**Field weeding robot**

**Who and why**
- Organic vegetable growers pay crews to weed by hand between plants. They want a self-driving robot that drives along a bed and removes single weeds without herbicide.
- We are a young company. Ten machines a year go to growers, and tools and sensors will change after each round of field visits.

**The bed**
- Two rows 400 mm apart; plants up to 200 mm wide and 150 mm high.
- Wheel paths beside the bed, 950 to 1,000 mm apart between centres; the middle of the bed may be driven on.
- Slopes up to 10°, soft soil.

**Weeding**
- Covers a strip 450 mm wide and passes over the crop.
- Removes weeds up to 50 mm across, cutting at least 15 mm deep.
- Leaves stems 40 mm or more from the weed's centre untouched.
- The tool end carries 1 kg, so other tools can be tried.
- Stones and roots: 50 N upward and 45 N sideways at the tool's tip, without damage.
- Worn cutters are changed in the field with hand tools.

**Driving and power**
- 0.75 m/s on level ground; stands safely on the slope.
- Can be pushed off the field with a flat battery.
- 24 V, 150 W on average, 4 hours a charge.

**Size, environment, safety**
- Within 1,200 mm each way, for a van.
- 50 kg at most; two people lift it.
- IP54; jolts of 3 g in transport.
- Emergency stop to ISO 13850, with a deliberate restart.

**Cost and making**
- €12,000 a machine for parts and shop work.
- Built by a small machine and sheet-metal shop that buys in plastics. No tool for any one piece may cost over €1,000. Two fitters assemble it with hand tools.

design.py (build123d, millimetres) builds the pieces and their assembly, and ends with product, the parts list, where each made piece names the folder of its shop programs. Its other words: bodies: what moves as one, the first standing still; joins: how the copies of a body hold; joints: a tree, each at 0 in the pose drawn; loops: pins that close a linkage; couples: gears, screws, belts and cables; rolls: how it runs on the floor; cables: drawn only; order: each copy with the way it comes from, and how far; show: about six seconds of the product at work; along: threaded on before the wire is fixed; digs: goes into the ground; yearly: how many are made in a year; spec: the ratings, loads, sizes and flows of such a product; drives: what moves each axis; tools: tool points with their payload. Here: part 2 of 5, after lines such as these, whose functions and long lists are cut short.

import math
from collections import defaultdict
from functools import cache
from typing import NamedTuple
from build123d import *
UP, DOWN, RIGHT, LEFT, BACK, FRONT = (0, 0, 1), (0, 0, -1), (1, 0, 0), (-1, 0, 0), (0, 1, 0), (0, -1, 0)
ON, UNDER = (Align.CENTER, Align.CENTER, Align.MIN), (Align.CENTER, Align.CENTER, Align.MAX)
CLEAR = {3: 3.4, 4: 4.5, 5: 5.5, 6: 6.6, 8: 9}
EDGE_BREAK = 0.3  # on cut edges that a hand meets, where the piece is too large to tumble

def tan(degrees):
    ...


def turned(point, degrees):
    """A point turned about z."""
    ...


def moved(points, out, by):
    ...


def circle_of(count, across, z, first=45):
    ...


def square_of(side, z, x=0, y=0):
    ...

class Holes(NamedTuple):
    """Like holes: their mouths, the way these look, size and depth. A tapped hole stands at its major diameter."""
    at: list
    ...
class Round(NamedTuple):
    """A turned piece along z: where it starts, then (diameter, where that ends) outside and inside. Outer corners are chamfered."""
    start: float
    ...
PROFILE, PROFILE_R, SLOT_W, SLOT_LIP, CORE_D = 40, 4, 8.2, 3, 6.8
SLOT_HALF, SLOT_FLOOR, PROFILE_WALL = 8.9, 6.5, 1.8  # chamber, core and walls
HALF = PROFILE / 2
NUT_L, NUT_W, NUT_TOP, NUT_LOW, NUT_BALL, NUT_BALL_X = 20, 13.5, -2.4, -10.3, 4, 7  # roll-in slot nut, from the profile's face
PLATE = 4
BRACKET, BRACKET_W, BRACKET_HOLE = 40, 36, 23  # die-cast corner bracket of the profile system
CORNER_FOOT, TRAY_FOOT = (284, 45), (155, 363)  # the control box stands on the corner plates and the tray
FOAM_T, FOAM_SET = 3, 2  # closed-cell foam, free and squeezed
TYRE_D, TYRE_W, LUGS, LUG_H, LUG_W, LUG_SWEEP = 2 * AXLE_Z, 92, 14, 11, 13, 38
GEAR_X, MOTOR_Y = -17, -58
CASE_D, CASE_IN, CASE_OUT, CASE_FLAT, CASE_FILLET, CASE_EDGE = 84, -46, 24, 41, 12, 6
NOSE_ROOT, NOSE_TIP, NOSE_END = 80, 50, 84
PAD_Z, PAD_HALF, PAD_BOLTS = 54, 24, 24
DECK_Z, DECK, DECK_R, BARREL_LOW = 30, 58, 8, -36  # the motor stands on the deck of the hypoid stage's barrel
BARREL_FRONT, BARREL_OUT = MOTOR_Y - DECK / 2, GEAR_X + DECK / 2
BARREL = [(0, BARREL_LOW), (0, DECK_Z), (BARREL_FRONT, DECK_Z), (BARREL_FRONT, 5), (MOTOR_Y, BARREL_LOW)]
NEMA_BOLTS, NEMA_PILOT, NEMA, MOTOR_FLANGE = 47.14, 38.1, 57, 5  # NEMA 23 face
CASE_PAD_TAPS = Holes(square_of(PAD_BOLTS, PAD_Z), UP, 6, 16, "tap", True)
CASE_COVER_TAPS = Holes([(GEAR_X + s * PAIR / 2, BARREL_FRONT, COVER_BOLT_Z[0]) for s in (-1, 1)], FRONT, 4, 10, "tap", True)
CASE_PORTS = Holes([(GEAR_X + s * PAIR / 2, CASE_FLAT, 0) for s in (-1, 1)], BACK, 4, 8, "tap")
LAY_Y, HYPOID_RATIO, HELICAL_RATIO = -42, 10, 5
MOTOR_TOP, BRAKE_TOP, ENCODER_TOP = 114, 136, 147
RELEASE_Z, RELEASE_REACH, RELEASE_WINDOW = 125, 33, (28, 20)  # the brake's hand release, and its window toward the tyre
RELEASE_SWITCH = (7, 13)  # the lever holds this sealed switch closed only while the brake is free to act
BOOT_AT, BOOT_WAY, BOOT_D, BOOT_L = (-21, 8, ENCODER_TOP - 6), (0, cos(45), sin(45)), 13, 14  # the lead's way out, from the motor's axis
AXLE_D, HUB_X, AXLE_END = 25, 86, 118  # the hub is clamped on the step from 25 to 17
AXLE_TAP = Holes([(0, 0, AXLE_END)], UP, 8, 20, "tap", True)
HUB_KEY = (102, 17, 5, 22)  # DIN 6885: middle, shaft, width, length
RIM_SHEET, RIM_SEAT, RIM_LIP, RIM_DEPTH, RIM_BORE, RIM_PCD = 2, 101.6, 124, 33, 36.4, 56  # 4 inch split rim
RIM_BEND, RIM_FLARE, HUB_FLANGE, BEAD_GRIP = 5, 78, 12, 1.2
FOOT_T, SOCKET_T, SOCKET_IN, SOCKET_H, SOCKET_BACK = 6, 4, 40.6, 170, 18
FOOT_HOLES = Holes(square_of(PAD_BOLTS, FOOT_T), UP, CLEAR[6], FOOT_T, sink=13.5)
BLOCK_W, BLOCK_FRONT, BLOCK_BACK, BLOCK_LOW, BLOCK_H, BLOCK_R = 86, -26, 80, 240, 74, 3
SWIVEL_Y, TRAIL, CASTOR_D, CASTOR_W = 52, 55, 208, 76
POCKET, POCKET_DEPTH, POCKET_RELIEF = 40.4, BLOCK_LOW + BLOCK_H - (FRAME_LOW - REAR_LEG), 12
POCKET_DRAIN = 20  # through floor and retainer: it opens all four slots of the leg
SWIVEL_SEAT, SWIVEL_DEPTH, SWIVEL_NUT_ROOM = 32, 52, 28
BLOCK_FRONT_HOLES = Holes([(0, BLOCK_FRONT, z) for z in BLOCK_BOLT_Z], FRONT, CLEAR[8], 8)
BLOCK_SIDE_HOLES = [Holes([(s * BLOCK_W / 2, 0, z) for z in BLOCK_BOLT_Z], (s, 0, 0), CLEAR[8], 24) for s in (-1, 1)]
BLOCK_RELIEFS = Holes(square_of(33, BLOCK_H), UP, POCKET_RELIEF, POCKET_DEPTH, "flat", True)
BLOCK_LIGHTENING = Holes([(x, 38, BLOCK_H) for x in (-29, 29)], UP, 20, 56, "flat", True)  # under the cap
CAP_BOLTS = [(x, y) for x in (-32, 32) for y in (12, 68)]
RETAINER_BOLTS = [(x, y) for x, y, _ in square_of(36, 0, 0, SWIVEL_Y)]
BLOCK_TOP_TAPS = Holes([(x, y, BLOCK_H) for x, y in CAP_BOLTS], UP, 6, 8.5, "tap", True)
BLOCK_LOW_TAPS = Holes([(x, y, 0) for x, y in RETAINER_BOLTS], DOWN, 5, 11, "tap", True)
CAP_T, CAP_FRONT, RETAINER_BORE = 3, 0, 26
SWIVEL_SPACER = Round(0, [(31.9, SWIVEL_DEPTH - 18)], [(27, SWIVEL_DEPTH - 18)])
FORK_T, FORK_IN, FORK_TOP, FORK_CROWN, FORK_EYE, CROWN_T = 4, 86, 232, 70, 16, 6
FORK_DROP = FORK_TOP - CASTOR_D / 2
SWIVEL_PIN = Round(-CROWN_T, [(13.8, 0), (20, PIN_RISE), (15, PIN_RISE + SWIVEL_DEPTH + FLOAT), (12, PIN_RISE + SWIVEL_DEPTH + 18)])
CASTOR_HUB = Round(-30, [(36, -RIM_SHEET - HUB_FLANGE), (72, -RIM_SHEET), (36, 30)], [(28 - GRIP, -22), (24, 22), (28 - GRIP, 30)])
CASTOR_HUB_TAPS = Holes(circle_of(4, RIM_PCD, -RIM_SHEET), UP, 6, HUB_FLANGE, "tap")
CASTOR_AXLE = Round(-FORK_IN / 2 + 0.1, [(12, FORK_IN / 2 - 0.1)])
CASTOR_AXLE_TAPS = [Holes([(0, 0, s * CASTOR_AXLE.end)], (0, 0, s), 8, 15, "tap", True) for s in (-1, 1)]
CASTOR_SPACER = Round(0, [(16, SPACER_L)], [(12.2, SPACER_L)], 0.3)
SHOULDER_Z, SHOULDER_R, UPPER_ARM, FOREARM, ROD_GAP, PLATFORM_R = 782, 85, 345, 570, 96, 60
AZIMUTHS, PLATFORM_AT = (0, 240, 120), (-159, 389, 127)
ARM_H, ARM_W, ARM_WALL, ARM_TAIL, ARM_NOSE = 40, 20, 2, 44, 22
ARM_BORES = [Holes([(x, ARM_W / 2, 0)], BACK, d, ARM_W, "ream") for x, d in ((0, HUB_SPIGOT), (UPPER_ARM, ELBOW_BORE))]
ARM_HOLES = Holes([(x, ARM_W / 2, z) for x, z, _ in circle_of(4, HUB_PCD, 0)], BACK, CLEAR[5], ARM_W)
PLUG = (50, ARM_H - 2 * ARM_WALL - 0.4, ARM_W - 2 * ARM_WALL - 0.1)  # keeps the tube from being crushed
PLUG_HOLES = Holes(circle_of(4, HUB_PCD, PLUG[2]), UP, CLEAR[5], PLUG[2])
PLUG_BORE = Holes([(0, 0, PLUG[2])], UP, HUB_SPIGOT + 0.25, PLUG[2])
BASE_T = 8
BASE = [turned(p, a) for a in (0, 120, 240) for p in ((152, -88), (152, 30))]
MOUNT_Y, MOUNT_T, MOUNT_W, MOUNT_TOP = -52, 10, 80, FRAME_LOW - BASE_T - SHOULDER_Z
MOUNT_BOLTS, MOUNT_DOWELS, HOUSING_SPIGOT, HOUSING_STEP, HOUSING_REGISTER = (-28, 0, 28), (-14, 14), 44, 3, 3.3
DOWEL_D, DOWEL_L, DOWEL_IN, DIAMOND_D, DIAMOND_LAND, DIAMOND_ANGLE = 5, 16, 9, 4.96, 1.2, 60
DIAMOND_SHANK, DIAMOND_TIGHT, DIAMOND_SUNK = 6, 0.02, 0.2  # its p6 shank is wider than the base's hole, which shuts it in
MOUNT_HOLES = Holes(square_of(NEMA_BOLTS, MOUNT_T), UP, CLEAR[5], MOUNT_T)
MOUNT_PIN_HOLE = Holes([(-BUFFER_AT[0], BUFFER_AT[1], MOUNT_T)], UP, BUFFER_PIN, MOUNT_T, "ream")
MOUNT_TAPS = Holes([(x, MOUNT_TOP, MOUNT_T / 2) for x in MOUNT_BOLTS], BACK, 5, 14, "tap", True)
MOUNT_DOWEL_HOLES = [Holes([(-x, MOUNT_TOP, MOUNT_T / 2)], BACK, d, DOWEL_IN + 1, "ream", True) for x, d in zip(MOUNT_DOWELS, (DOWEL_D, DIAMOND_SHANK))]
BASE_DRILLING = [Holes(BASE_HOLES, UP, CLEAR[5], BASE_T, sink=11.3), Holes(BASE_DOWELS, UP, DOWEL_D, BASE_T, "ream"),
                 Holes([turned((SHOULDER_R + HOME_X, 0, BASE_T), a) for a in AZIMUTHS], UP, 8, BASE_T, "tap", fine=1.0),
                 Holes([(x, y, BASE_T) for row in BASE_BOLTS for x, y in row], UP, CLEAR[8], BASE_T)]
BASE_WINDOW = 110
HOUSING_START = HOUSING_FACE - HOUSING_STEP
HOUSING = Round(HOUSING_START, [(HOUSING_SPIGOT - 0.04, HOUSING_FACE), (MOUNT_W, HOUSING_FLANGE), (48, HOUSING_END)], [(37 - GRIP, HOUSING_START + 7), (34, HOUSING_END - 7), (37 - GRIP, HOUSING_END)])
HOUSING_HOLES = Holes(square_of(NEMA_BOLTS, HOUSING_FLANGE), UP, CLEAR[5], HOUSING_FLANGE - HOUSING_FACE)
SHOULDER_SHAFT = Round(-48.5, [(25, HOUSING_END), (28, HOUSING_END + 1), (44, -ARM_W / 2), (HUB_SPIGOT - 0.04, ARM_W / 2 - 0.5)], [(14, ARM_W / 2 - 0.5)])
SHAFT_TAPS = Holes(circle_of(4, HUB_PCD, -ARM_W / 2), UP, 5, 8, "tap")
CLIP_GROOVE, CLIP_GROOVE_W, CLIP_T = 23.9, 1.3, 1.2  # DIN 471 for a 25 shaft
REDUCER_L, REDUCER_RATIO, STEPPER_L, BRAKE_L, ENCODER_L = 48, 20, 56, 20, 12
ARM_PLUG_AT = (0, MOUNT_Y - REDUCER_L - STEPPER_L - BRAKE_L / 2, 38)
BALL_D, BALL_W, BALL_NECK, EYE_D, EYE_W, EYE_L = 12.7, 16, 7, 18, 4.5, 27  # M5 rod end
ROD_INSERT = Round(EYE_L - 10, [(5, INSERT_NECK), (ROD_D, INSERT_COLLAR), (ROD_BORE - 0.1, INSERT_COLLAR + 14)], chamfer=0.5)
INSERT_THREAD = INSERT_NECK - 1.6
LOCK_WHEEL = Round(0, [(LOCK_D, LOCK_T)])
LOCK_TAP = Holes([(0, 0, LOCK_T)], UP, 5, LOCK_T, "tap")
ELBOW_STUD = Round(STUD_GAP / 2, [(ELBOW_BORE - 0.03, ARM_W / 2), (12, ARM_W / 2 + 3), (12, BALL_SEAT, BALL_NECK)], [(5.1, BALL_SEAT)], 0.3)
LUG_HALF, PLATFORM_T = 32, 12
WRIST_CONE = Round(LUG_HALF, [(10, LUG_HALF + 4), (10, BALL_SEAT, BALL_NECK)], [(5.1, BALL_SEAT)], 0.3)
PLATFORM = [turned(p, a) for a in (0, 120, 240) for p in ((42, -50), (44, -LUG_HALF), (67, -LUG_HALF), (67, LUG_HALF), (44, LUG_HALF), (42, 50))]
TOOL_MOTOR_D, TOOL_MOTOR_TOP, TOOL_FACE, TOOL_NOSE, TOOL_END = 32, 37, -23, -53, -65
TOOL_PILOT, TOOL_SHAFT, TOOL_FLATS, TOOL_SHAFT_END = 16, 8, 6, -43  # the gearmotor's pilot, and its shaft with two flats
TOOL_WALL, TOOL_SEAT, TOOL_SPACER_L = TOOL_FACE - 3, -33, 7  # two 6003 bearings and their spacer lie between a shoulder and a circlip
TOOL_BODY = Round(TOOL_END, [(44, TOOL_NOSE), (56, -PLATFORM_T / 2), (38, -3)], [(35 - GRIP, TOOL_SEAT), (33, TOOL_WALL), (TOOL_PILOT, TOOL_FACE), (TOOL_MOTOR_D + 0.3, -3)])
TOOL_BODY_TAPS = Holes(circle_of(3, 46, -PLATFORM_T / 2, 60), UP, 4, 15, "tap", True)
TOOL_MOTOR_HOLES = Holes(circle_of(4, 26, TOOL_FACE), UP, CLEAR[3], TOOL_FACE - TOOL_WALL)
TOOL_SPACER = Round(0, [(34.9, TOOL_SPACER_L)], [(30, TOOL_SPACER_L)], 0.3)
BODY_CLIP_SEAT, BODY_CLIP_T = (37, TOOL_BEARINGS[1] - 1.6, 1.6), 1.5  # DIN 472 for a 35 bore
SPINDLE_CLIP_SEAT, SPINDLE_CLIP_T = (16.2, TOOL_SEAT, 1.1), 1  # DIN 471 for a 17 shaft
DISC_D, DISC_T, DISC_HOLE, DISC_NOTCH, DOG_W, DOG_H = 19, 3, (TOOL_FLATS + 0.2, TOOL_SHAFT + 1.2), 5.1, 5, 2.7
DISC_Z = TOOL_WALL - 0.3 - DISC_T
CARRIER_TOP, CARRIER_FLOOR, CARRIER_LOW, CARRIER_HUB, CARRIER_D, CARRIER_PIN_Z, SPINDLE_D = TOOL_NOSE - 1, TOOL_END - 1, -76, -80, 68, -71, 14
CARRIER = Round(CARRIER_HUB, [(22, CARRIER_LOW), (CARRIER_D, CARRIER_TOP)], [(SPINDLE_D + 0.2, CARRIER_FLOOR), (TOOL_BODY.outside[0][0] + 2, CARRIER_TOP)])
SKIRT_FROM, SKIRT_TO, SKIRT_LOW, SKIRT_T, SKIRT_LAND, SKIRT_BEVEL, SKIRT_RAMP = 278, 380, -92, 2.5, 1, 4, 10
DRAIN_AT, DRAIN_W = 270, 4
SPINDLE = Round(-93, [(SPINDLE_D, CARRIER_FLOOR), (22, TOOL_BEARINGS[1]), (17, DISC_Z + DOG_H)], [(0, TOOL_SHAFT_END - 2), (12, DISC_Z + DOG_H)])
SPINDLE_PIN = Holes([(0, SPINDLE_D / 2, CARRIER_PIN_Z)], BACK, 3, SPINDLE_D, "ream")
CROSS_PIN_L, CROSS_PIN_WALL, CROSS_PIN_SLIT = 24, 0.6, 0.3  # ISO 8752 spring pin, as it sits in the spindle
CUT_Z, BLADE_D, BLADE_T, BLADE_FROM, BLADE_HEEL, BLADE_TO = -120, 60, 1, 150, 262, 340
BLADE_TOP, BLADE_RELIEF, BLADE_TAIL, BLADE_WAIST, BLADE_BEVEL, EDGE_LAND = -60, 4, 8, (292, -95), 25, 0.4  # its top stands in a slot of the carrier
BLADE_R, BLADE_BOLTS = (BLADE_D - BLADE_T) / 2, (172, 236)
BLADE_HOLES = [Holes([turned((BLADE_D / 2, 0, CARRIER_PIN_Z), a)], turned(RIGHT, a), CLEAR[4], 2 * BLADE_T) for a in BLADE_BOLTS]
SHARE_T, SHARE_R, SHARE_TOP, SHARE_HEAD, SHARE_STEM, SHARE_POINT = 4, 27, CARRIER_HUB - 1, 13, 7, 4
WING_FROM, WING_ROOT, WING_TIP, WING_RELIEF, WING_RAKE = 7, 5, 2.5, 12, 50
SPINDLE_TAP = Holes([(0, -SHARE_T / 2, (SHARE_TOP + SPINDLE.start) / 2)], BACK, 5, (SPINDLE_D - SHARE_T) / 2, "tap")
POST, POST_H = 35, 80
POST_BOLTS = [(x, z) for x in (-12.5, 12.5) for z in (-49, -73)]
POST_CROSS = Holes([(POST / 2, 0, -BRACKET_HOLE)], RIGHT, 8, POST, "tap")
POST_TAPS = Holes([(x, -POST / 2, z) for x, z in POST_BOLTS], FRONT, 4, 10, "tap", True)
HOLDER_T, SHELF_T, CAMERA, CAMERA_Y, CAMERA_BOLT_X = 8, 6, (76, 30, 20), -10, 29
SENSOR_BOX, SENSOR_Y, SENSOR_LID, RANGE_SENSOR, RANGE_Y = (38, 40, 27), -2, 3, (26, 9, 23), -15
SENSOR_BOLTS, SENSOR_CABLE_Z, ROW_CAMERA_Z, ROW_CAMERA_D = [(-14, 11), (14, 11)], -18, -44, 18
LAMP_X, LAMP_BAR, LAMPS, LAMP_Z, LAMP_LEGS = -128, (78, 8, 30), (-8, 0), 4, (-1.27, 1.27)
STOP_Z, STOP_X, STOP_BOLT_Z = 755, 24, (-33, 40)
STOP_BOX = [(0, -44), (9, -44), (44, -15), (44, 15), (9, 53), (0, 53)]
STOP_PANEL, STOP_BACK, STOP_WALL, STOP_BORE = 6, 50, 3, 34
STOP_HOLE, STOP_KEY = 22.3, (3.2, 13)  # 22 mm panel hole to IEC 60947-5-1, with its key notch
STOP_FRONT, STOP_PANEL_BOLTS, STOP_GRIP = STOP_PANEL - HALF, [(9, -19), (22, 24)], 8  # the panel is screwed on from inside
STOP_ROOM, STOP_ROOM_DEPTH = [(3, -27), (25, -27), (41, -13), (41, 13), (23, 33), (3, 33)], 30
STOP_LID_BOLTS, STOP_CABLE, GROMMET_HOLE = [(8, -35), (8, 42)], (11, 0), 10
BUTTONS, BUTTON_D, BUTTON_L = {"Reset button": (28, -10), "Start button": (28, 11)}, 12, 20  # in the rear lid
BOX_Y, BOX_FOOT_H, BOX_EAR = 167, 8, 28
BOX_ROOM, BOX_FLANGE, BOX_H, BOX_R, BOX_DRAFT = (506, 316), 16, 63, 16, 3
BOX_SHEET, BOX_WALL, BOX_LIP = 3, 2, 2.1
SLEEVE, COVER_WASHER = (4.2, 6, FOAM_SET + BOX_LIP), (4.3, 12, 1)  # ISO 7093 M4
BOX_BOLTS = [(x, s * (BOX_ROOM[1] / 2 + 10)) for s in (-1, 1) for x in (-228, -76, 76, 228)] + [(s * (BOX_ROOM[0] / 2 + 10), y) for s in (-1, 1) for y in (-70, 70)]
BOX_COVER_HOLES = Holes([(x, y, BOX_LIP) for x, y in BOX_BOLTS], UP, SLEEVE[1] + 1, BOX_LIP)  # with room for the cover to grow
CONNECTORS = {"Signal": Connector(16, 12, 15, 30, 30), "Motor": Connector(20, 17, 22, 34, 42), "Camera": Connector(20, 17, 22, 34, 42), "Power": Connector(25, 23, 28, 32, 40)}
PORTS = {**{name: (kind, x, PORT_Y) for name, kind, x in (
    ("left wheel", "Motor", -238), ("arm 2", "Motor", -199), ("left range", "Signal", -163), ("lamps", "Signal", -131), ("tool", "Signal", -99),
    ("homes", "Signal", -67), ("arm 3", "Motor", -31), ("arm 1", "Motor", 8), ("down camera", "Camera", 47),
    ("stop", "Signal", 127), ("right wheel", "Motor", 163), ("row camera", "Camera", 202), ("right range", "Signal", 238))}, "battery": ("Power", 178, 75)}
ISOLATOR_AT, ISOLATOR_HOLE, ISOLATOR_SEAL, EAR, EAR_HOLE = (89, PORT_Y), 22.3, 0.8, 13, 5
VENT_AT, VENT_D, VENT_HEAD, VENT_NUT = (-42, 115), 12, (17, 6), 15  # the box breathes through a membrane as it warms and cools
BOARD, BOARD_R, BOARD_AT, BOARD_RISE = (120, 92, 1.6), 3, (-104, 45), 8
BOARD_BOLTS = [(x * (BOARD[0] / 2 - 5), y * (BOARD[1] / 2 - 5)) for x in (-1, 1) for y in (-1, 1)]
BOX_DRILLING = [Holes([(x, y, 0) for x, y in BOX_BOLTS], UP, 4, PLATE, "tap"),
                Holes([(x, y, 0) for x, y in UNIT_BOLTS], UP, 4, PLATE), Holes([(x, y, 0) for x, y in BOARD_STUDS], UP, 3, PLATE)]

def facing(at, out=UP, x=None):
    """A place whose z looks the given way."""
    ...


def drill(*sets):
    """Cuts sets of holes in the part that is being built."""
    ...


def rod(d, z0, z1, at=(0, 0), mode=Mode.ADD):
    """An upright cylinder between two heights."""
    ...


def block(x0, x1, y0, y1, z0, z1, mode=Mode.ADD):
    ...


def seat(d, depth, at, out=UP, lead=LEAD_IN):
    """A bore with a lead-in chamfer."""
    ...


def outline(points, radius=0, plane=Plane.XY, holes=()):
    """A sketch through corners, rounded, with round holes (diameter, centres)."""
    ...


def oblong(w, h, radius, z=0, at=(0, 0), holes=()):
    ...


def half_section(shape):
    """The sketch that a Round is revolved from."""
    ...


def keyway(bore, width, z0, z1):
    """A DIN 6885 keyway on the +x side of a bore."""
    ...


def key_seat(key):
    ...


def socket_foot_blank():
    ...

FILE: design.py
def make_socket_foot():
    with BuildPart() as part:
        extrude(socket_foot_blank(), FOOT_T)
        drill(FOOT_HOLES)
    return part.part


# ======== Castor ========
def block_outline(front=BLOCK_FRONT, holes=()):
    return oblong(BLOCK_W, BLOCK_BACK - front, BLOCK_R, at=(0, (front + BLOCK_BACK) / 2), holes=holes)


def pocket_outline():
    return oblong(POCKET, POCKET, 8.5, BLOCK_H)


def make_castor_block():
    with BuildPart() as part:
        extrude(block_outline(), BLOCK_H)
        extrude(pocket_outline(), -POCKET_DEPTH, mode=Mode.SUBTRACT)
        rod(POCKET_DRAIN, 0, BLOCK_H, mode=Mode.SUBTRACT)
        seat(SWIVEL_SEAT, SWIVEL_DEPTH, (0, SWIVEL_Y, 0), DOWN)
        rod(SWIVEL_NUT_ROOM, 0, BLOCK_H, (0, SWIVEL_Y), Mode.SUBTRACT)
        drill(BLOCK_RELIEFS, BLOCK_LIGHTENING, BLOCK_FRONT_HOLES, *BLOCK_SIDE_HOLES, BLOCK_TOP_TAPS, BLOCK_LOW_TAPS)
    return part.part


def castor_cap_blank():
    with BuildSketch() as sketch:
        add(block_outline(CAP_FRONT, [(CLEAR[6], CAP_BOLTS)]))
        RectangleRounded(PROFILE + 1, PROFILE + 1, PROFILE_R, mode=Mode.SUBTRACT)
    return sketch.sketch


def make_castor_cap():
    with BuildPart() as part:
        extrude(castor_cap_blank(), CAP_T)
    return part.part


def bearing_retainer_blank():
    return block_outline(holes=[(CLEAR[5], RETAINER_BOLTS), (RETAINER_BORE, [(0, SWIVEL_Y)]), (POCKET_DRAIN, [(0, 0)])])


def make_bearing_retainer():
    with BuildPart() as part:
        extrude(bearing_retainer_blank(), CAP_T)
    return part.part


def lathed(shape, *holes):
    """A plain turned piece."""
    with BuildPart() as part:
        revolve(half_section(shape))
        drill(*holes)
    return part.part


def make_swivel_spacer():
    return lathed(SWIVEL_SPACER)


def make_swivel_pin():
    with BuildPart() as part:
        revolve(half_section(SWIVEL_PIN))
        groove(12, *SWIVEL_RELIEF)
    return part.part


SWIVEL_RELIEF = (9.6, SWIVEL_PIN.outside[2][1], 2.65)
INSERT_RELIEF = (3.8, INSERT_THREAD, 1.6)


def groove(across, d, z, width):
    revolve(outline([(d / 2, z), (across / 2 + 0.01, z), (across / 2 + 0.01, z + width), (d / 2, z + width)], plane=Plane.XZ), mode=Mode.SUBTRACT)


def fork_cheek_blank():
    """One side of the fork: x toward the back, y up from the crown's top."""
    with BuildSketch() as sketch:
        with BuildLine():
            rear, front = Line((FORK_CROWN / 2, -CROWN_T), (FORK_CROWN / 2, -22)), Line((-FORK_CROWN / 2, -22), (-FORK_CROWN / 2, -CROWN_T))
            Line(front @ 1, rear @ 0)
            eye, touches = Vector(-TRAIL, -FORK_DROP), []
            for corner, way in ((rear @ 1, -1), (front @ 0, 1)):
                reach = corner - eye
                touches.append(eye + reach.normalized().rotate(Axis.Z, way * math.degrees(math.acos(FORK_EYE / reach.length))) * FORK_EYE)
                Line(corner, touches[-1])
            ThreePointArc(touches[0], eye - Vector(0, FORK_EYE), touches[1])
        make_face()
        with Locations(eye):
            Circle(CLEAR[8] / 2, mode=Mode.SUBTRACT)
    return sketch.sketch


def make_fork_cheek():
    with BuildPart() as part:
        extrude(fork_cheek_blank(), FORK_T, dir=UP)
    return part.part


def fork_crown_blank():
    return oblong(FORK_IN + 2 * FORK_T + 4, FORK_CROWN + 4, 2, holes=[(SWIVEL_PIN.outside[0][0] + 0.2, [(0, 0)])])


def make_fork_crown():
    with BuildPart() as part:
        extrude(fork_crown_blank(), -CROWN_T)
    return part.part


def make_castor_hub():
    return lathed(CASTOR_HUB, CASTOR_HUB_TAPS)


def make_castor_axle():
    return lathed(CASTOR_AXLE, *CASTOR_AXLE_TAPS)


def make_castor_spacer():
    return lathed(CASTOR_SPACER)


# ======== Delta arm ========
def delta_base_blank():
    return outline(BASE, 10, holes=[(BASE_WINDOW, [(0, 0)])])


def make_delta_base():
    with BuildPart() as part:
        extrude(delta_base_blank(), BASE_T)
        chamfer(part.faces().filter_by(Plane.XY).edges(), EDGE_BREAK)
        drill(*BASE_DRILLING)
    return part.part


def mount_outline():
    with BuildSketch() as sketch:
        Circle(MOUNT_W / 2)
        Rectangle(MOUNT_W, MOUNT_TOP, align=(Align.CENTER, Align.MIN))
    return sketch.sketch


def make_shoulder_mount():
    """The reducer's pilot enters from below, the bearing housing's from above."""
    with BuildPart() as part:
        extrude(mount_outline(), MOUNT_T)
        seat(HOUSING_SPIGOT, HOUSING_REGISTER, (0, 0, MOUNT_T))
        seat(NEMA_PILOT, MOUNT_T, (0, 0, 0), DOWN)
        drill(MOUNT_HOLES, MOUNT_PIN_HOLE, MOUNT_TAPS, *MOUNT_DOWEL_HOLES)
    return part.part


def make_bearing_housing():
    return lathed(HOUSING, HOUSING_HOLES)


CLIP_SEAT = (CLIP_GROOVE, HOUSING_START - CLIP_GROOVE_W, CLIP_GROOVE_W)


def make_shoulder_shaft():
    with BuildPart() as part:
        revolve(half_section(SHOULDER_SHAFT))
        groove(25, *CLIP_SEAT)
        keyway(14, 5, SHOULDER_SHAFT.start, SHOULDER_SHAFT.end)
        drill(SHAFT_TAPS)
    return part.part


def make_upper_arm():
    with BuildPart() as part:
        with BuildSketch(Plane.YZ.offset(-ARM_TAIL)):
            Rectangle(ARM_W, ARM_H)
            Rectangle(ARM_W - 2 * ARM_WALL, ARM_H - 2 * ARM_WALL, mode=Mode.SUBTRACT)
        extrude(amount=ARM_TAIL + UPPER_ARM + ARM_NOSE)
        chamfer(part.faces().filter_by(Axis.X).edges(), EDGE_BREAK)
        drill(*ARM_BORES, ARM_HOLES)
    return part.part


def plug_outline():
    return oblong(*PLUG[:2], 2)


def make_arm_plug():
    with BuildPart() as part:
        extrude(plug_outline(), PLUG[2])
        drill(PLUG_HOLES, PLUG_BORE)
    return part.part


def make_elbow_stud():
    return lathed(ELBOW_STUD)


def make_wrist_cone():
    return lathed(WRIST_CONE)


def make_rod_insert():
    with BuildPart() as part:
        revolve(half_section(ROD_INSERT))
        groove(5, *INSERT_RELIEF)
    return part.part


def make_lock_wheel():
    return lathed(LOCK_WHEEL, LOCK_TAP)


def make_platform():
    top = PLATFORM_T / 2
    with BuildPart() as part:
        extrude(outline(PLATFORM, 2.5), top, both=True)
        rod(TOOL_MOTOR_D + 0.6, -top, top, mode=Mode.SUBTRACT)
        seat(38.4, 3.3, (0, 0, -top), DOWN)
        for a in AZIMUTHS:
            extrude(outline([turned(p, a) for p in ((27, -12), (52, -25), (52, 25), (27, 12))], 3, Plane.XY.offset(top)), -4, mode=Mode.SUBTRACT)
            for s in (-1, 1):
                mouth, out = [turned((PLATFORM_R, s * LUG_HALF, 0), a)], turned((0, s, 0), a)
                drill(Holes(mouth, out, 6, 13))
        drill(Holes([(x, y, top) for x, y, _ in TOOL_BODY_TAPS.at], UP, CLEAR[4], PLATFORM_T))
    return part.part


# ======== Tool ========
def make_tool_body():
    with BuildPart() as part:
        revolve(half_section(TOOL_BODY))
        groove(BODY_CLIP_SEAT[0], 0, *BODY_CLIP_SEAT[1:])
        drill(TOOL_BODY_TAPS, TOOL_MOTOR_HOLES)
    return part.part


def make_spindle_spacer():
    return lathed(TOOL_SPACER)


def make_tool_spindle():
    """Two dogs on top take the disc; the share is screwed to the flat at its foot, under a shoulder."""
    with BuildPart() as part:
        revolve(half_section(SPINDLE))
        groove(17, *SPINDLE_CLIP_SEAT)
        for s in (-1, 1):
            block(-DISC_D, DISC_D, s * DOG_W / 2, s * DISC_D, DISC_Z, SPINDLE.end, Mode.SUBTRACT)
        block(-SPINDLE_D, SPINDLE_D, -SHARE_T / 2, SPINDLE_D, SPINDLE.start, SHARE_TOP, Mode.SUBTRACT)
        drill(SPINDLE_TAP, SPINDLE_PIN)
    return part.part


def coupling_disc_blank():
    with BuildSketch() as sketch:
        Circle(DISC_D / 2)
        RectangleRounded(*DISC_HOLE, 1, mode=Mode.SUBTRACT)
        with GridLocations(2 * DISC_NOTCH + DISC_D, 0, 2, 1):
            RectangleRounded(DISC_D, DOG_W + 0.2, 0.3, mode=Mode.SUBTRACT)
    return sketch.sketch


def make_coupling_disc():
    with BuildPart() as part:
        extrude(coupling_disc_blank(), DISC_T)
    return part.part


def sector(inner, outer, first, last, z):
    with BuildSketch(Plane.XY.offset(z)) as sketch:
        with BuildLine():
            arcs = [CenterArc((0, 0), r, first, last - first) for r in (inner, outer)]
            for end in (0, 1):
                Line(arcs[0] @ end, arcs[1] @ end)
        make_face()
    return sketch.sketch


def radial(angle):
    """The upright plane whose x points outward at that angle; its z looks clockwise."""
    return Plane.XZ.rotated((0, 0, angle))


def make_blade_carrier():
    """A cup round the body's nose, with a drain, a slot for the blade, and a thin skirt that skims leaves and spoil aside."""
    r, seat_r = CARRIER_D / 2, BLADE_D / 2 - BLADE_T
    skirt = [(r, CARRIER_LOW), (r - SKIRT_T, CARRIER_LOW), (r - SKIRT_T, SKIRT_LOW + SKIRT_BEVEL), (r - SKIRT_LAND, SKIRT_LOW), (r, SKIRT_LOW)]
    ramp = [(-1, SKIRT_LOW + SKIRT_RAMP + 1), (-1, SKIRT_LOW - 1), (SKIRT_RAMP + 1, SKIRT_LOW - 1)]
    with BuildPart() as part:
        revolve(half_section(CARRIER))
        revolve(outline(skirt, plane=radial(SKIRT_FROM)), revolution_arc=SKIRT_TO - SKIRT_FROM)
        extrude(outline(ramp, plane=radial(SKIRT_FROM + 90)), r + 1, dir=turned(RIGHT, SKIRT_FROM), mode=Mode.SUBTRACT)
        extrude(sector(seat_r, BLADE_D / 2 + 0.6, BLADE_FROM - 1, BLADE_HEEL + 1, BLADE_TOP), BLADE_TOP - CARRIER_LOW, dir=DOWN, mode=Mode.SUBTRACT)
        extrude(radial(DRAIN_AT + 90) * oblong(DRAIN_W, 8, 1, at=(0, CARRIER_FLOOR + 4)), r + 1, dir=turned(RIGHT, DRAIN_AT), mode=Mode.SUBTRACT)
        drill(Holes([(0, r, CARRIER_PIN_Z)], BACK, 3.3, CARRIER_D))
        for hole in BLADE_HOLES:
            mouth = moved(hole.at, hole.out, r - BLADE_D / 2)
            drill(Holes(mouth, hole.out, 8, r - BLADE_D / 2), Holes(mouth, hole.out, 5, r - seat_r + 10))
    return part.part


def along_blade(angle):
    """How far behind the leading edge that angle lies in the flat blade."""
    return BLADE_R * math.radians(angle - BLADE_FROM)


def blade_edges():
    """The flat blade's lower edge, and the curve from its tail up to the carrier."""
    end, tail = along_blade(BLADE_TO), CUT_Z + BLADE_RELIEF
    return (Edge.make_line((0, CUT_Z), (end, tail)),
            Edge.make_three_point_arc((end, tail + BLADE_TAIL), (along_blade(BLADE_WAIST[0]), BLADE_WAIST[1]), (along_blade(BLADE_HEEL), CARRIER_LOW)))


def blade_blank():
    lower, curve = blade_edges()
    with BuildSketch() as sketch:
        with BuildLine():
            add([lower, curve])
            Line(lower @ 1, curve @ 0)
            Polyline(curve @ 1, (along_blade(BLADE_HEEL), BLADE_TOP), (0, BLADE_TOP), lower @ 0)
        make_face()
        with Locations(*[(along_blade(a), CARRIER_PIN_Z) for a in BLADE_BOLTS]):
            Circle(CLEAR[4] / 2, mode=Mode.SUBTRACT)
    return sketch.sketch


def rolled(edge, past=0):
    """The band that an edge of the flat blade becomes, square to the rolled sheet."""
    flat = [edge @ 0 + edge % 0 * -past] * bool(past) + [edge @ (k / 16) for k in range(17)] + [edge @ 1 + edge % 1 * past] * bool(past)
    rails = [Edge.make_spline([turned((r, 0, p.Y), BLADE_FROM + math.degrees(p.X / BLADE_R)) for p in flat]) for r in (BLADE_R - 2, BLADE_R + 2)]
    return Face.make_surface_from_curves(*rails)


def make_blade():
    """A rolled strip of wear steel that slits a ring round the weed: its upright leading edge is bevelled, and its lower edge rises toward the tail."""
    (lower, curve), high, r = blade_edges(), BLADE_TOP - CUT_Z, BLADE_D / 2
    bevel = [turned(p, BLADE_FROM) for p in ((r - BLADE_T + EDGE_LAND - tan(BLADE_BEVEL), -1), (r + 1, -1), (r + 1, (1 + BLADE_T - EDGE_LAND) / tan(BLADE_BEVEL)))]
    with BuildPart() as part:
        extrude(sector(r - BLADE_T, r, BLADE_FROM, BLADE_TO, BLADE_TOP), high + 1, dir=DOWN)
        extrude(sector(r - 2, r + 1, BLADE_HEEL, BLADE_TO + 5, CARRIER_LOW), high, dir=UP, mode=Mode.SUBTRACT)
        add([Solid.extrude(rolled(lower, 3), (0, 0, -high)), Solid.extrude(rolled(curve), (0, 0, high))], mode=Mode.SUBTRACT)
        extrude(outline(bevel, plane=Plane.XY.offset(BLADE_TOP)), high, dir=DOWN, mode=Mode.SUBTRACT)
        drill(*BLADE_HOLES)
    return part.part


def share_blank():
    """x runs along the wings, y up the spindle."""
    stem = SHARE_STEM / 2
    half = [(stem, CUT_Z), (SHARE_R, CUT_Z), (SHARE_R, CUT_Z + WING_TIP), (WING_FROM, CUT_Z + WING_ROOT), (stem, CUT_Z + WING_ROOT + WING_FROM - stem),
            (stem, SPINDLE.start - 5), (SHARE_HEAD / 2, SPINDLE.start), (SHARE_HEAD / 2, SHARE_TOP)]
    return outline([(0, CUT_Z - SHARE_POINT), *half, *[(-x, y) for x, y in half[::-1]]], holes=[(CLEAR[5], [(0, SPINDLE_TAP.at[0][2])])])


def make_share():
    """It cuts through the root. Each wing is ground to a knife on its leading side, and relieved behind the edge."""
    t = SHARE_T / 2
    with BuildPart() as part:
        extrude(share_blank(), t, both=True)
        for s in (-1, 1):
            relief = [(CUT_Z, s * t), (CUT_Z, -s * t), (CUT_Z + SHARE_T * tan(WING_RELIEF), -s * t)]
            rake = [(CUT_Z + EDGE_LAND, s * t), *[(CUT_Z + EDGE_LAND + SHARE_T * tan(WING_RAKE), k * t) for k in (s, -s)]]
            for wedge, start in ((relief, SHARE_STEM / 2), (rake, WING_FROM)):
                extrude(outline(wedge, plane=Plane.YZ.offset(s * start)), SHARE_R, dir=(s, 0, 0), mode=Mode.SUBTRACT)
    return part.part


# ======== Sensors and stop button ========
def make_camera_post():
    with BuildPart() as part:
        Box(POST, POST, POST_H, align=UNDER)
        drill(POST_CROSS, POST_TAPS)
    return part.part


def make_camera_holder():
    face = -POST / 2 - HOLDER_T
    with BuildPart() as part:
        extrude(outline([(-22, -POST_H - 2), (22, -POST_H - 2), (22, -42), (-22, -42)], 3, Plane.XZ.offset(POST / 2)), HOLDER_T, dir=FRONT)
        extrude(oblong(CAMERA[0], CAMERA[1] + 1, 10, -POST_H - SHELF_T, (0, CAMERA_Y)), SHELF_T)
        drill(Holes([(x, face, z) for x, z in POST_BOLTS], FRONT, CLEAR[4], HOLDER_T), Holes([(s * CAMERA_BOLT_X, CAMERA_Y, -POST_H) for s in (-1, 1)], UP, CLEAR[3], SHELF_T))
    return part.part


def make_sensor_housing():
    w, d, h = SENSOR_BOX
    with BuildPart() as part:
        extrude(oblong(w, d, 3, -h, (0, SENSOR_Y)), h)
        extrude(oblong(RANGE_SENSOR[0] + 0.5, RANGE_SENSOR[1] + 0.5, 0.5, -h, (0, RANGE_Y)), RANGE_SENSOR[2] + 0.2, mode=Mode.SUBTRACT)
        block(-10, 10, SENSOR_Y - d / 2, RANGE_Y, -14, -8, Mode.SUBTRACT)
        rod(16, -h, -PLATE, mode=Mode.SUBTRACT)
        block(-2.5, 2.5, RANGE_Y, SENSOR_Y + d / 2, -h, SENSOR_CABLE_Z + 2.5, Mode.SUBTRACT)  # the lead is laid in before the lid goes on
        drill(Holes([(0, 0, 0)], UP, CLEAR[8], PLATE), Holes([(x, y, -h) for x, y in SENSOR_BOLTS], DOWN, 2.3, 12))
    return part.part


def make_sensor_lid():
    with BuildPart() as part:
        extrude(oblong(*SENSOR_BOX[:2], 3, -SENSOR_BOX[2], (0, SENSOR_Y), [(3.2, SENSOR_BOLTS)]), -SENSOR_LID)
    return part.part

def make_camera_lid():
    """The right housing's lid, with an eye for the row camera."""
    front, lid = SENSOR_Y - SENSOR_BOX[1] / 2, make_sensor_lid()
    with BuildPart() as part:
        add(lid)
        with BuildSketch(Plane.XZ.offset(-front)):
            with Locations((0, ROW_CAMERA_Z)):
                Circle(13)
                Rectangle(26, -ROW_CAMERA_Z - SENSOR_BOX[2] - 1, align=(Align.CENTER, Align.MIN))
        extrude(amount=-26)
        seat(ROW_CAMERA_D + 0.2, 26, (0, front + 26, ROW_CAMERA_Z), BACK)
    return part.part


def make_lamp_bar():
    w, d, h = LAMP_BAR
    with BuildPart() as part:
        extrude(outline([(-w / 2, 0), (w / 2, 0), (w / 2, h), (-w / 2, h)], 2, Plane.XZ), d, dir=FRONT)
        block(LAMPS[0] - 4, LAMPS[1] + 4, -d + 2, 0, 1.5, h, Mode.SUBTRACT)
        drill(Holes([(x, -d, LAMP_Z) for x in LAMPS], FRONT, 3.1, 2), Holes([(20, -d, HALF)], FRONT, CLEAR[8], d), Holes([(20, -d, HALF)], FRONT, 15, d - PLATE))
    return part.part


def make_stop_panel():
    """The stop button is tightened in this flat panel before the panel goes on the housing."""
    with BuildPart() as part:
        extrude(outline(STOP_BOX, 3, Plane.XZ.offset(HALF), [(STOP_HOLE, [(STOP_X, 0)])]), STOP_PANEL, dir=BACK)
        block(STOP_X - STOP_KEY[0] / 2, STOP_X + STOP_KEY[0] / 2, -HALF, STOP_FRONT, 0, STOP_KEY[1], Mode.SUBTRACT)
        drill(Holes([(x, STOP_FRONT, z) for x, z in STOP_PANEL_BOLTS], BACK, 4, 4.5))
    return part.part


def make_stop_housing():
    depth, panel_bolts = STOP_BACK - STOP_FRONT, [(x, STOP_BACK, z) for x, z in STOP_PANEL_BOLTS]
    with BuildPart() as part:
        extrude(outline(STOP_BOX, 3, Plane.XZ.offset(-STOP_FRONT)), depth, dir=BACK)
        extrude(outline(STOP_ROOM, 3, Plane.XZ.offset(-STOP_BACK)), STOP_ROOM_DEPTH, dir=FRONT, mode=Mode.SUBTRACT)
        seat(STOP_BORE, depth - STOP_ROOM_DEPTH, (STOP_X, STOP_FRONT, 0), FRONT)
        drill(Holes(panel_bolts, BACK, CLEAR[3], depth), Holes(panel_bolts, BACK, 6.5, depth - STOP_GRIP),
              Holes([(44, 0, z) for z in STOP_BOLT_Z], RIGHT, 15, 44 - PLATE), Holes([(PLATE, 0, z) for z in STOP_BOLT_Z], RIGHT, CLEAR[8], PLATE),
              Holes([(x, STOP_BACK, z) for x, z in STOP_LID_BOLTS], BACK, 2.3, 12))
    return part.part


def make_stop_lid():
    holes = [(3.2, STOP_LID_BOLTS), (GROMMET_HOLE, [STOP_CABLE]), (BUTTON_D + 0.3, BUTTONS.values())]
    with BuildPart() as part:
        extrude(outline(STOP_BOX, 3, Plane.XZ.offset(-STOP_BACK), holes), STOP_WALL, dir=BACK)
    return part.part


def make_plain_stop_lid():
    """For the left leg, whose housing has no push buttons."""
    with BuildPart() as part:
        extrude(outline(STOP_BOX, 3, Plane.XZ.offset(-STOP_BACK), [(3.2, STOP_LID_BOLTS), (GROMMET_HOLE, [STOP_CABLE])]), STOP_WALL, dir=BACK)
    return part.part


# ======== Control box ========
def d_hole(size):
    """A socket's hole, with the flat toward the back."""
    with BuildSketch() as sketch:
        Circle(size.panel / 2 + 0.15)
        split(bisect_by=Plane.ZX.offset(size.flat + 0.1), keep=Keep.BOTTOM)
    return sketch.sketch


def box_base_blank():
    """As large as the cover's flange, with an ear for each foot."""
    with BuildSketch() as sketch:
        add(box_rim(BOX_FLANGE + 1, holes=[(ISOLATOR_HOLE, [ISOLATOR_AT]), (VENT_D + 0.3, [VENT_AT])]))
        for s in (-1, 1):
            for (x, y), inward in ((CORNER_FOOT, 90 + 90 * s), (TRAY_FOOT, 270)):
                with Locations(Pos(s * x, y - BOX_Y) * Rot(0, 0, inward)):
                    SlotCenterPoint((BOX_EAR / 2, 0), (BOX_EAR, 0), BOX_EAR)
                    Circle(CLEAR[6] / 2, mode=Mode.SUBTRACT)
        for kind, x, y in PORTS.values():
            with Locations((x, y)):
                add(d_hole(CONNECTORS[kind]), mode=Mode.SUBTRACT)
    return sketch.sketch


def make_box_base():
    with BuildPart() as part:
        extrude(box_base_blank(), -PLATE)
        drill(*BOX_DRILLING)
    return part.part


def box_rim(grow, z=0, holes=()):
    return oblong(BOX_ROOM[0] + 2 * grow, BOX_ROOM[1] + 2 * grow, BOX_R + grow, z, holes=holes)


def box_form(margin, grow=0, lip=0):
    """The cover's inside on a plate, grown by a wall."""
    with BuildPart() as part:
        extrude(box_rim(grow, lip), BOX_H + grow - lip, taper=BOX_DRAFT)
        fillet(part.edges().group_by(Axis.Z)[-1], 6 + grow)
        extrude(oblong(BOX_ROOM[0] + 2 * margin, BOX_ROOM[1] + 2 * margin, 0, lip), -10)
        fillet([e for e in part.edges() if abs(e.center().Z - lip) < 1e-6 and abs(e.center().X) < BOX_ROOM[0] / 2 + 5 and abs(e.center().Y) < BOX_ROOM[1] / 2 + 5], 4 - grow)
    return part.part


def make_box_cover():
    shell, room = box_form(BOX_FLANGE, BOX_WALL, BOX_LIP), box_form(BOX_FLANGE + 5)
    with BuildPart() as part:
        add(shell)
        add(room, mode=Mode.SUBTRACT)
        drill(BOX_COVER_HOLES)
    return part.part


def box_gasket_blank():
    with BuildSketch() as sketch:
        add(box_rim(BOX_FLANGE, holes=[(SLEEVE[1] + 0.2, BOX_BOLTS)]))
        add(box_rim(4), mode=Mode.SUBTRACT)
    return sketch.sketch


def make_box_gasket():
    with BuildPart() as part:
        extrude(box_gasket_blank(), FOAM_T)
    return part.part


def make_controller_board():
    with BuildPart() as part:
        extrude(oblong(*BOARD[:2], BOARD_R, holes=[(3.2, BOARD_BOLTS)]), BOARD[2])
    return part.part


# ======== Bought parts ========
HEADS = {"ISO4762": {3: (5.5, 3, 2.5), 4: (7, 4, 3), 5: (8.5, 5, 4), 6: (10, 6, 5), 8: (13, 8, 6)},  # across, high, key
         "ISO7380": {3: (5.7, 1.65, 2), 4: (7.6, 2.2, 2.5), 5: (9.5, 2.75, 3), 6: (10.5, 3.3, 4), 8: (14, 4.4, 5)},
         "ISO10642": {5: (11.2, 3.1, 3), 6: (13.44, 3.72, 4), 8: (17.92, 4.96, 5)}, "ISO4017": {6: (10, 4, 0)}, "TAPPING": {2.9: (5.5, 2.4, 1.6)}}
NUTS = {"ISO10511 M4": (4, 7, 3.2, 5), "ISO7040 M5": (5, 8, 4.7, 6.2), "ISO7040 M12": (12, 18, 10.8, 14.4), "ISO7040 M6": (6, 10, 5.2, 7), "ISO4035 M8x1": (8, 13, 4, 4)}
BEARINGS = {"6001": (12, 28, 8), "6002": (15, 32, 9), "6003": (17, 35, 10), "6805": (25, 37, 7)}


def hexagon(across, z0, z1, mode=Mode.ADD):
    with BuildSketch(Plane.XY.offset(z0)) as sketch:
        RegularPolygon(across / 2, 6, major_radius=False)
    extrude(sketch.sketch, z1 - z0, mode=mode)


def make_screw(name):
    standard, size = name.split()
    d, length = map(float, size.lstrip("M").split("x"))
    across, high, key = HEADS[standard][d]
    with BuildPart() as part:
        rod(d, -length, 0)
        if standard == "ISO4762":
            rod(across, 0, high)
            chamfer(part.edges().sort_by(Axis.Z)[-1], d / 10)
        elif standard == "ISO10642":
            Cone(d / 2, across / 2, high, align=UNDER)
        elif standard == "ISO4017":
            hexagon(across, 0, high)
        else:
            with BuildSketch(Plane.XZ):
                with BuildLine():
                    crown = RadiusArc((across / 2, 0.15 * high), (0.22 * across, high), -0.55 * across)
                    Polyline(crown @ 1, (0, high), (0, 0), (across / 2, 0), crown @ 0)
                make_face()
            revolve()
        top = 0 if standard == "ISO10642" else high
        if key:
            hexagon(key, top - 0.5 * d, top, Mode.SUBTRACT)
    return part.part


def make_nut(name):
    d, across, high, top = NUTS[name]
    with BuildPart() as part:
        hexagon(across, 0, high)
        rod(0.93 * across, 0, top)
        rod(d, 0, top, mode=Mode.SUBTRACT)
    return part.part


def make_ring(bore, across, high):
    """A washer, sleeve, seal or tube."""
    with BuildPart() as part:
        rod(across, 0, high)
        rod(bore, 0, high, mode=Mode.SUBTRACT)
    return part.part


def make_bearing_ring(size, inner):
    bore, across, wide = BEARINGS[size]
    race = bore + 0.32 * (across - bore)
    return lathed(Round(0, [(race if inner else across, wide)], [(bore if inner else race + 0.6, wide)], 0.3))


def make_pin(d, length):
    return lathed(Round(0, [(d, length)], chamfer=d / 10))


def make_spring_pin():
    d, wall = SPINDLE_PIN.d, CROSS_PIN_WALL
    with BuildPart() as part:
        revolve(half_section(Round(0, [(d - wall, wall, d), (d, CROSS_PIN_L - wall), (d, CROSS_PIN_L, d - wall)], [(d - 2 * wall, CROSS_PIN_L)], 0)))
        block(0, d, -CROSS_PIN_SLIT / 2, CROSS_PIN_SLIT / 2, 0, CROSS_PIN_L, Mode.SUBTRACT)
    return part.part


def make_diamond_pin():
    """A round shank, and a head that four flats relieve to two lands, toward +y and -y."""
    land, r, shoulder = DIAMOND_LAND / 2, DIAMOND_D / 2, DOWEL_IN - DIAMOND_SUNK
    tip = math.sqrt(r * r - land * land) + land / tan(DIAMOND_ANGLE / 2)
    with BuildPart() as part:
        revolve(half_section(Round(0, [(DIAMOND_SHANK + DIAMOND_TIGHT, shoulder), (DIAMOND_D, DOWEL_L)])))
        with BuildSketch(Plane.XY.offset(shoulder)):
            Circle(DOWEL_D)
            Polygon(*[turned((reach, 0), 90 * k) for k, reach in enumerate(2 * [tip * tan(DIAMOND_ANGLE / 2), tip])], align=None, mode=Mode.SUBTRACT)
        extrude(amount=DOWEL_L - shoulder, mode=Mode.SUBTRACT)
    return part.part


def make_key(width, length):
    with BuildPart() as part:
        with BuildSketch():
            SlotOverall(length, width)
        extrude(amount=width)
    return part.part


def make_slot_nut():
    """Its sprung ball bears on the slot's floor and holds it where it is set, in an upright slot too."""
    w, rib, ball = NUT_W / 2, SLOT_W / 2 - 0.2, SLOT_FLOOR - HALF + NUT_BALL / 2
    with BuildPart() as part:
        with BuildSketch(Plane.YZ):
            with BuildLine():
                back = ThreePointArc((-w, -SLOT_LIP - 2), (0, NUT_LOW), (w, -SLOT_LIP - 2))
                Polyline(back @ 1, (w, -SLOT_LIP), (rib, -SLOT_LIP), (rib, NUT_TOP), (-rib, NUT_TOP), (-rib, -SLOT_LIP), (-w, -SLOT_LIP), back @ 0)
            make_face()
        extrude(amount=NUT_L / 2, both=True)
        rod(NUT_BALL + 1, ball - 0.5, -SLOT_LIP - 2, (NUT_BALL_X, 0))
        with Locations((NUT_BALL_X, 0, ball)):
            Sphere(NUT_BALL / 2)
        rod(8, NUT_LOW - 1, 0, mode=Mode.SUBTRACT)
    return part.part


def make_corner_bracket():
    with BuildPart() as part:
        extrude(outline([(0, 0), (0, -BRACKET), (PLATE, -BRACKET), (BRACKET, -PLATE), (BRACKET, 0)], plane=Plane.XZ), BRACKET_W / 2, both=True)
        block(PLATE, BRACKET, 3 - BRACKET_W / 2, BRACKET_W / 2 - 3, -BRACKET, -PLATE, Mode.SUBTRACT)
        drill(Holes([(BRACKET_HOLE, 0, 0)], UP, CLEAR[8], PLATE), Holes([(0, 0, -BRACKET_HOLE)], LEFT, CLEAR[8], PLATE))
    return part.part


def tyre_section(crown, shoulder, width):
    """A foam-filled tyre on the 4 inch rim."""
    bead = [(RIM_SEAT / 2 - BEAD_GRIP, 25), (55.5, 29.7), (RIM_LIP / 2 + 0.5, 31.2)]
    with BuildSketch(Plane.XZ) as sketch:
        with BuildLine():
            Polyline(*[(r, -z) for r, z in bead[::-1]], *bead)
            walls = [ThreePointArc((bead[-1][0], s * bead[-1][1]), ((bead[-1][0] + shoulder) / 2, s * width / 2), (shoulder, s * (width / 2 - 4))) for s in (1, -1)]
            ThreePointArc(walls[0] @ 1, (crown, 0), walls[1] @ 1)
        make_face()
    return sketch.sketch


def lug(side, turn):
    """One bar of the chevron tread, from just over the middle out to a shoulder."""
    r, w, sweep = TYRE_D / 2, TYRE_W / 2, LUG_SWEEP / 2
    bar = [(3 - sweep, -5), (LUG_W - sweep - 3, -5), (sweep + LUG_W - 3, w + 1), (sweep - 3, w + 1), (-sweep, 0)]
    outward, along = turned(RIGHT, turn), turned(BACK, turn)
    with BuildPart() as part:
        with BuildSketch(Plane((0, 0, 0), x_dir=along, z_dir=outward)):
            with BuildLine():
                crown = ThreePointArc((r - 6, 7 - w), (r, 0), (r - 6, w - 7))
                Polyline(crown @ 1, (r - 16, w), (r - 29, w), (r - 38, w - 9), (r - 38, 9 - w), (r - 29, -w), (r - 16, -w), crown @ 0)
            make_face()
        revolve()
        extrude(outline([(y, side * z) for y, z in bar], plane=Plane((0, 0, 0), x_dir=along, z_dir=outward)), r + 1, dir=outward, mode=Mode.INTERSECT)
    return part.part


def make_drive_tyre():
    r, lugs = TYRE_D / 2, [lug((-1) ** k, 180 / LUGS * k - 1) for k in range(2 * LUGS)]
    with BuildPart() as part:
        revolve(tyre_section(r - LUG_H, r - 22, TYRE_W - 5))
        add(lugs)
    return part.part


def make_castor_tyre():
    r = CASTOR_D / 2
    with BuildPart() as part:
        revolve(tyre_section(r, r - 12, CASTOR_W))
        for z, floor in ((-22, r - 8), (-9, r - 4), (9, r - 4), (22, r - 8)):
            groove(CASTOR_D, 2 * floor, z - 1.5, 3)
        for z, first in ((-30, 0), (30, 6)):
            with Locations((0, 0, z)):
                with PolarLocations(r - 4, 30, first):
                    Box(16, 4, 17, mode=Mode.SUBTRACT)
    return part.part


def case_outline():
    """The gear case seen along the axle, without its barrel."""
    with BuildSketch() as sketch:
        Circle(CASE_D / 2)
        split(bisect_by=Plane.YZ.offset(CASE_FLAT), keep=Keep.BOTTOM)
        Rectangle(2 * PAD_HALF, PAD_Z, align=(Align.CENTER, Align.MIN))
        fillet([v for v in sketch.vertices() if abs(abs(v.X) - PAD_HALF) < 0.01 and v.Y < PAD_Z - 1], CASE_FILLET)
    return sketch.sketch


def make_gear_case():
    side = Plane.YZ.offset(CASE_IN)
    with BuildPart() as barrel:
        extrude(side * outline(BARREL), BARREL_OUT - CASE_IN, dir=RIGHT)
        extrude(oblong(DECK, 2 * DECK, DECK_R, at=(GEAR_X, BARREL_FRONT + DECK)), PAD_Z, both=True, mode=Mode.INTERSECT)
    with BuildPart() as part:
        extrude(side * case_outline(), CASE_OUT - CASE_IN, dir=RIGHT)
        fillet(part.edges().group_by(Axis.X)[0], CASE_EDGE)
        add(barrel.part)
        block(CASE_IN, CASE_OUT, BARREL_FRONT, -PAD_HALF, DECK_Z, PAD_Z, Mode.SUBTRACT)
        with Locations(facing((CASE_OUT, 0, 0), RIGHT)):
            Cone(NOSE_ROOT / 2, NOSE_TIP / 2, NOSE_END - CASE_OUT, align=ON)
        for y, d, start, end in ((0, AXLE_D + 0.1, -40, NOSE_END), (0, 67, -30, -8.5), (0, 71, -8.5, 4.5), (0, 48, 4.5, 55), (LAY_Y, 10.1, -41, 9), (LAY_Y, 52, -31, 5)):
            drill(Holes([(end, y, 0)], RIGHT, d, end - start))
        drill(Holes([(GEAR_X, MOTOR_Y, DECK_Z)], UP, 10.4, DECK_Z), CASE_PAD_TAPS, CASE_COVER_TAPS, CASE_PORTS)
    return part.part


def make_axle():
    """The gearbox's output shaft with its helical gear."""
    with BuildPart() as part:
        revolve(half_section(Round(-39, [(AXLE_D, -7.5), (70, 3.5), (AXLE_D, HUB_X), (HUB_KEY[1] - 0.02, AXLE_END)])))
        extrude(key_seat(HUB_KEY), HUB_KEY[2], mode=Mode.SUBTRACT)
        drill(AXLE_TAP)
    return part.part


def make_layshaft():
    """The hypoid ring gear and the helical pinion."""
    return lathed(Round(-40, [(10, -30), (50, GEAR_X - 5.3), (10, -8), (13.4, 4), (10, 8.5)]))


def make_wheel_stator():
    with BuildPart() as part:
        extrude(oblong(NEMA, NEMA, DECK_R, DECK_Z), MOTOR_FLANGE)
        rod(56, DECK_Z, MOTOR_TOP)
        rod(37, DECK_Z + 8, MOTOR_TOP - 16, mode=Mode.SUBTRACT)
        rod(8.1, DECK_Z, MOTOR_TOP, mode=Mode.SUBTRACT)
    return part.part


def make_wheel_rotor():
    """The hypoid pinion is cut on its shaft, which also carries the brake's disc."""
    return lathed(Round(7, [(10, 19), (8, DECK_Z + 10), (36, DECK_Z + 46), (20, MOTOR_TOP - 18), (8, MOTOR_TOP + 5), (34, MOTOR_TOP + 8), (8, ENCODER_TOP - 5)]))


def make_wheel_brake():
    with BuildPart() as part:
        revolve(half_section(Round(MOTOR_TOP, [(48, BRAKE_TOP)], [(8.1, MOTOR_TOP + 4.7), (36, MOTOR_TOP + 8.3), (8.1, BRAKE_TOP)])))
        block(22, RELEASE_REACH - 2, -2, 2, RELEASE_Z - 4, RELEASE_Z + 4)
        extrude(Plane.YZ.offset(RELEASE_REACH - 2) * oblong(12, 12, 3, at=(0, RELEASE_Z)), 2, dir=RIGHT)
        block(19, RELEASE_REACH - 4, 3, 3 + RELEASE_SWITCH[0], RELEASE_Z - RELEASE_SWITCH[1] / 2, RELEASE_Z + RELEASE_SWITCH[1] / 2)
        block(25, 27, 2, 3, RELEASE_Z - 1, RELEASE_Z + 1)
    return part.part


def make_wheel_encoder():
    with BuildPart() as part:
        revolve(half_section(Round(BRAKE_TOP, [(52, ENCODER_TOP)], [(8.1, BRAKE_TOP + 2), (26, ENCODER_TOP - 3), (0, ENCODER_TOP)], 1)))
        with Locations(facing(BOOT_AT, BOOT_WAY)):
            Cylinder(BOOT_D / 2, BOOT_L, align=ON)
    return part.part


REDUCER_BACK = MOUNT_Y - REDUCER_L
STEPPER_BACK = REDUCER_BACK - STEPPER_L
REDUCER_TAPS = [Holes(square_of(NEMA_BOLTS, MOUNT_Y), UP, 5, 11, "tap"), Holes(square_of(NEMA_BOLTS, REDUCER_BACK), DOWN, 4, 10, "tap")]
OUTPUT_KEY = (-37, 14, 5, 22)


def make_reducer_case():
    with BuildPart() as part:
        extrude(oblong(NEMA, NEMA, 4, REDUCER_BACK), REDUCER_L)
        rod(NEMA_PILOT - 0.05, MOUNT_Y, MOUNT_Y + 2)
        for d, z0, z1 in ((14.1, REDUCER_BACK, MOUNT_Y + 2), (44, MOUNT_Y - 29, MOUNT_Y - 10), (16.1, REDUCER_BACK, MOUNT_Y - 20), (NEMA_PILOT, REDUCER_BACK, REDUCER_BACK + 2)):
            rod(d, z0, z1, mode=Mode.SUBTRACT)
        drill(*REDUCER_TAPS)
    return part.part


def make_reducer_output():
    with BuildPart() as part:
        revolve(half_section(Round(MOUNT_Y - 16, [(42, MOUNT_Y - 10.1), (13.99, MOUNT_Y + 28)])))
        for x, y, _ in circle_of(3, 26.4, 0):
            rod(17, MOUNT_Y - 28, MOUNT_Y - 16, (x, y))
        extrude(key_seat(OUTPUT_KEY), OUTPUT_KEY[2], mode=Mode.SUBTRACT)
    return part.part


def make_reducer_sun():
    return lathed(Round(REDUCER_BACK + 2.5, [(16, MOUNT_Y - 28.5), (9, MOUNT_Y - 16.2)], [(8, MOUNT_Y - 30), (0, MOUNT_Y - 16.2)], 0.3))


def make_arm_stator():
    with BuildPart() as part:
        extrude(oblong(NEMA, NEMA, 4, STEPPER_BACK), STEPPER_L)
        for x, y, _ in square_of(NEMA, 0):
            extrude(oblong(19, 19, 4, STEPPER_BACK, (x, y)), STEPPER_L - MOTOR_FLANGE, mode=Mode.SUBTRACT)
        rod(NEMA_PILOT - 0.05, REDUCER_BACK, REDUCER_BACK + 1.6)
        rod(37, STEPPER_BACK + 8, REDUCER_BACK - 8, mode=Mode.SUBTRACT)
        rod(8.1, STEPPER_BACK, REDUCER_BACK + 2, mode=Mode.SUBTRACT)
        drill(Holes(square_of(NEMA_BOLTS, REDUCER_BACK), UP, CLEAR[4], MOTOR_FLANGE))
    return part.part


def make_arm_rotor():
    return lathed(Round(STEPPER_BACK - BRAKE_L - 7, [(8, STEPPER_BACK - 8), (34, STEPPER_BACK - 5), (8, STEPPER_BACK + 9), (36, REDUCER_BACK - 9), (8, MOUNT_Y - 30.5)]))


def make_arm_brake():
    with BuildPart() as part:
        revolve(half_section(Round(STEPPER_BACK - BRAKE_L, [(52, STEPPER_BACK)], [(8.1, STEPPER_BACK - 8.3), (36, STEPPER_BACK - 4.7), (8.1, STEPPER_BACK)])))
        with Locations(facing((0, 24, ARM_PLUG_AT[1]), BACK)):
            Cylinder(7, ARM_PLUG_AT[2] - 24, align=ON)
    return part.part


def make_arm_encoder():
    end = STEPPER_BACK - BRAKE_L
    return lathed(Round(end - ENCODER_L, [(52, end)], [(0, end - ENCODER_L + 3), (36, end - 2), (8.1, end)], 1))


def make_circlip(bore, across, thick, gap=2):
    with BuildPart() as part:
        add(make_ring(bore, across, thick))
        block(0, across, -gap / 2, gap / 2, 0, thick, Mode.SUBTRACT)
    return part.part


def make_rod_end():
    """The eye lies across y; the shank points to +z."""
    with BuildPart() as part:
        with BuildSketch(Plane.XZ):
            Circle(EYE_D / 2)
            Rectangle(7, 16, align=(Align.CENTER, Align.MIN))
        extrude(amount=EYE_W / 2, both=True)
        revolve(half_section(Round(11, [(4, 15, 9), (9, EYE_L)])))
        Sphere(BALL_D / 2 + 0.03, rotation=(90, 0, 0), mode=Mode.SUBTRACT)
        rod(5, EYE_L - 12, EYE_L, mode=Mode.SUBTRACT)
    return part.part


def make_rod_end_ball():
    with BuildPart() as part:
        Sphere(BALL_D / 2)
        Cylinder(BALL_NECK / 2, BALL_W)
        Cylinder(2.55, BALL_W, mode=Mode.SUBTRACT)
    return part.part


TOOL_MOTOR_TAPS = Holes(TOOL_MOTOR_HOLES.at, DOWN, 3, 6, "tap")
TOOL_PLUG = (-TOOL_MOTOR_D / 2 - 5, 0, TOOL_MOTOR_TOP - 7)


def make_tool_motor():
    with BuildPart() as part:
        revolve(half_section(Round(TOOL_FACE - 2.5, [(TOOL_PILOT - 0.02, TOOL_FACE), (TOOL_MOTOR_D, TOOL_MOTOR_TOP)], [(TOOL_SHAFT + 0.1, TOOL_FACE + 8), (20, TOOL_MOTOR_TOP - 12), (0, TOOL_MOTOR_TOP)])))
        with Locations(facing(TOOL_PLUG, RIGHT)):
            Cylinder(3.5, 6, align=ON)
        drill(TOOL_MOTOR_TAPS)
    return part.part


def make_tool_rotor():
    with BuildPart() as part:
        revolve(half_section(Round(TOOL_SHAFT_END, [(TOOL_SHAFT - 0.02, TOOL_FACE + 8.2), (19, TOOL_MOTOR_TOP - 12.05)])))
        for s in (-1, 1):
            block(s * TOOL_FLATS / 2, s * TOOL_SHAFT, -TOOL_SHAFT, TOOL_SHAFT, TOOL_SHAFT_END, TOOL_WALL, Mode.SUBTRACT)
    return part.part


CAMERA_TAPS = Holes([(s * CAMERA_BOLT_X, 0, 0) for s in (-1, 1)], UP, 3, 8, "tap")


def make_down_camera():
    with BuildPart() as part:
        extrude(oblong(*CAMERA[:2], 12), -CAMERA[2] + 6)
        fillet(part.edges().group_by(Axis.Z)[0], 4)
        rod(28, -CAMERA[2], -5)
        rod(18, -CAMERA[2], -CAMERA[2] + 2, mode=Mode.SUBTRACT)
        drill(CAMERA_TAPS, Holes([(s * 24, 0, 6 - CAMERA[2]) for s in (-1, 1)], DOWN, 9, 1))  # the two eyes that measure depth
    return part.part
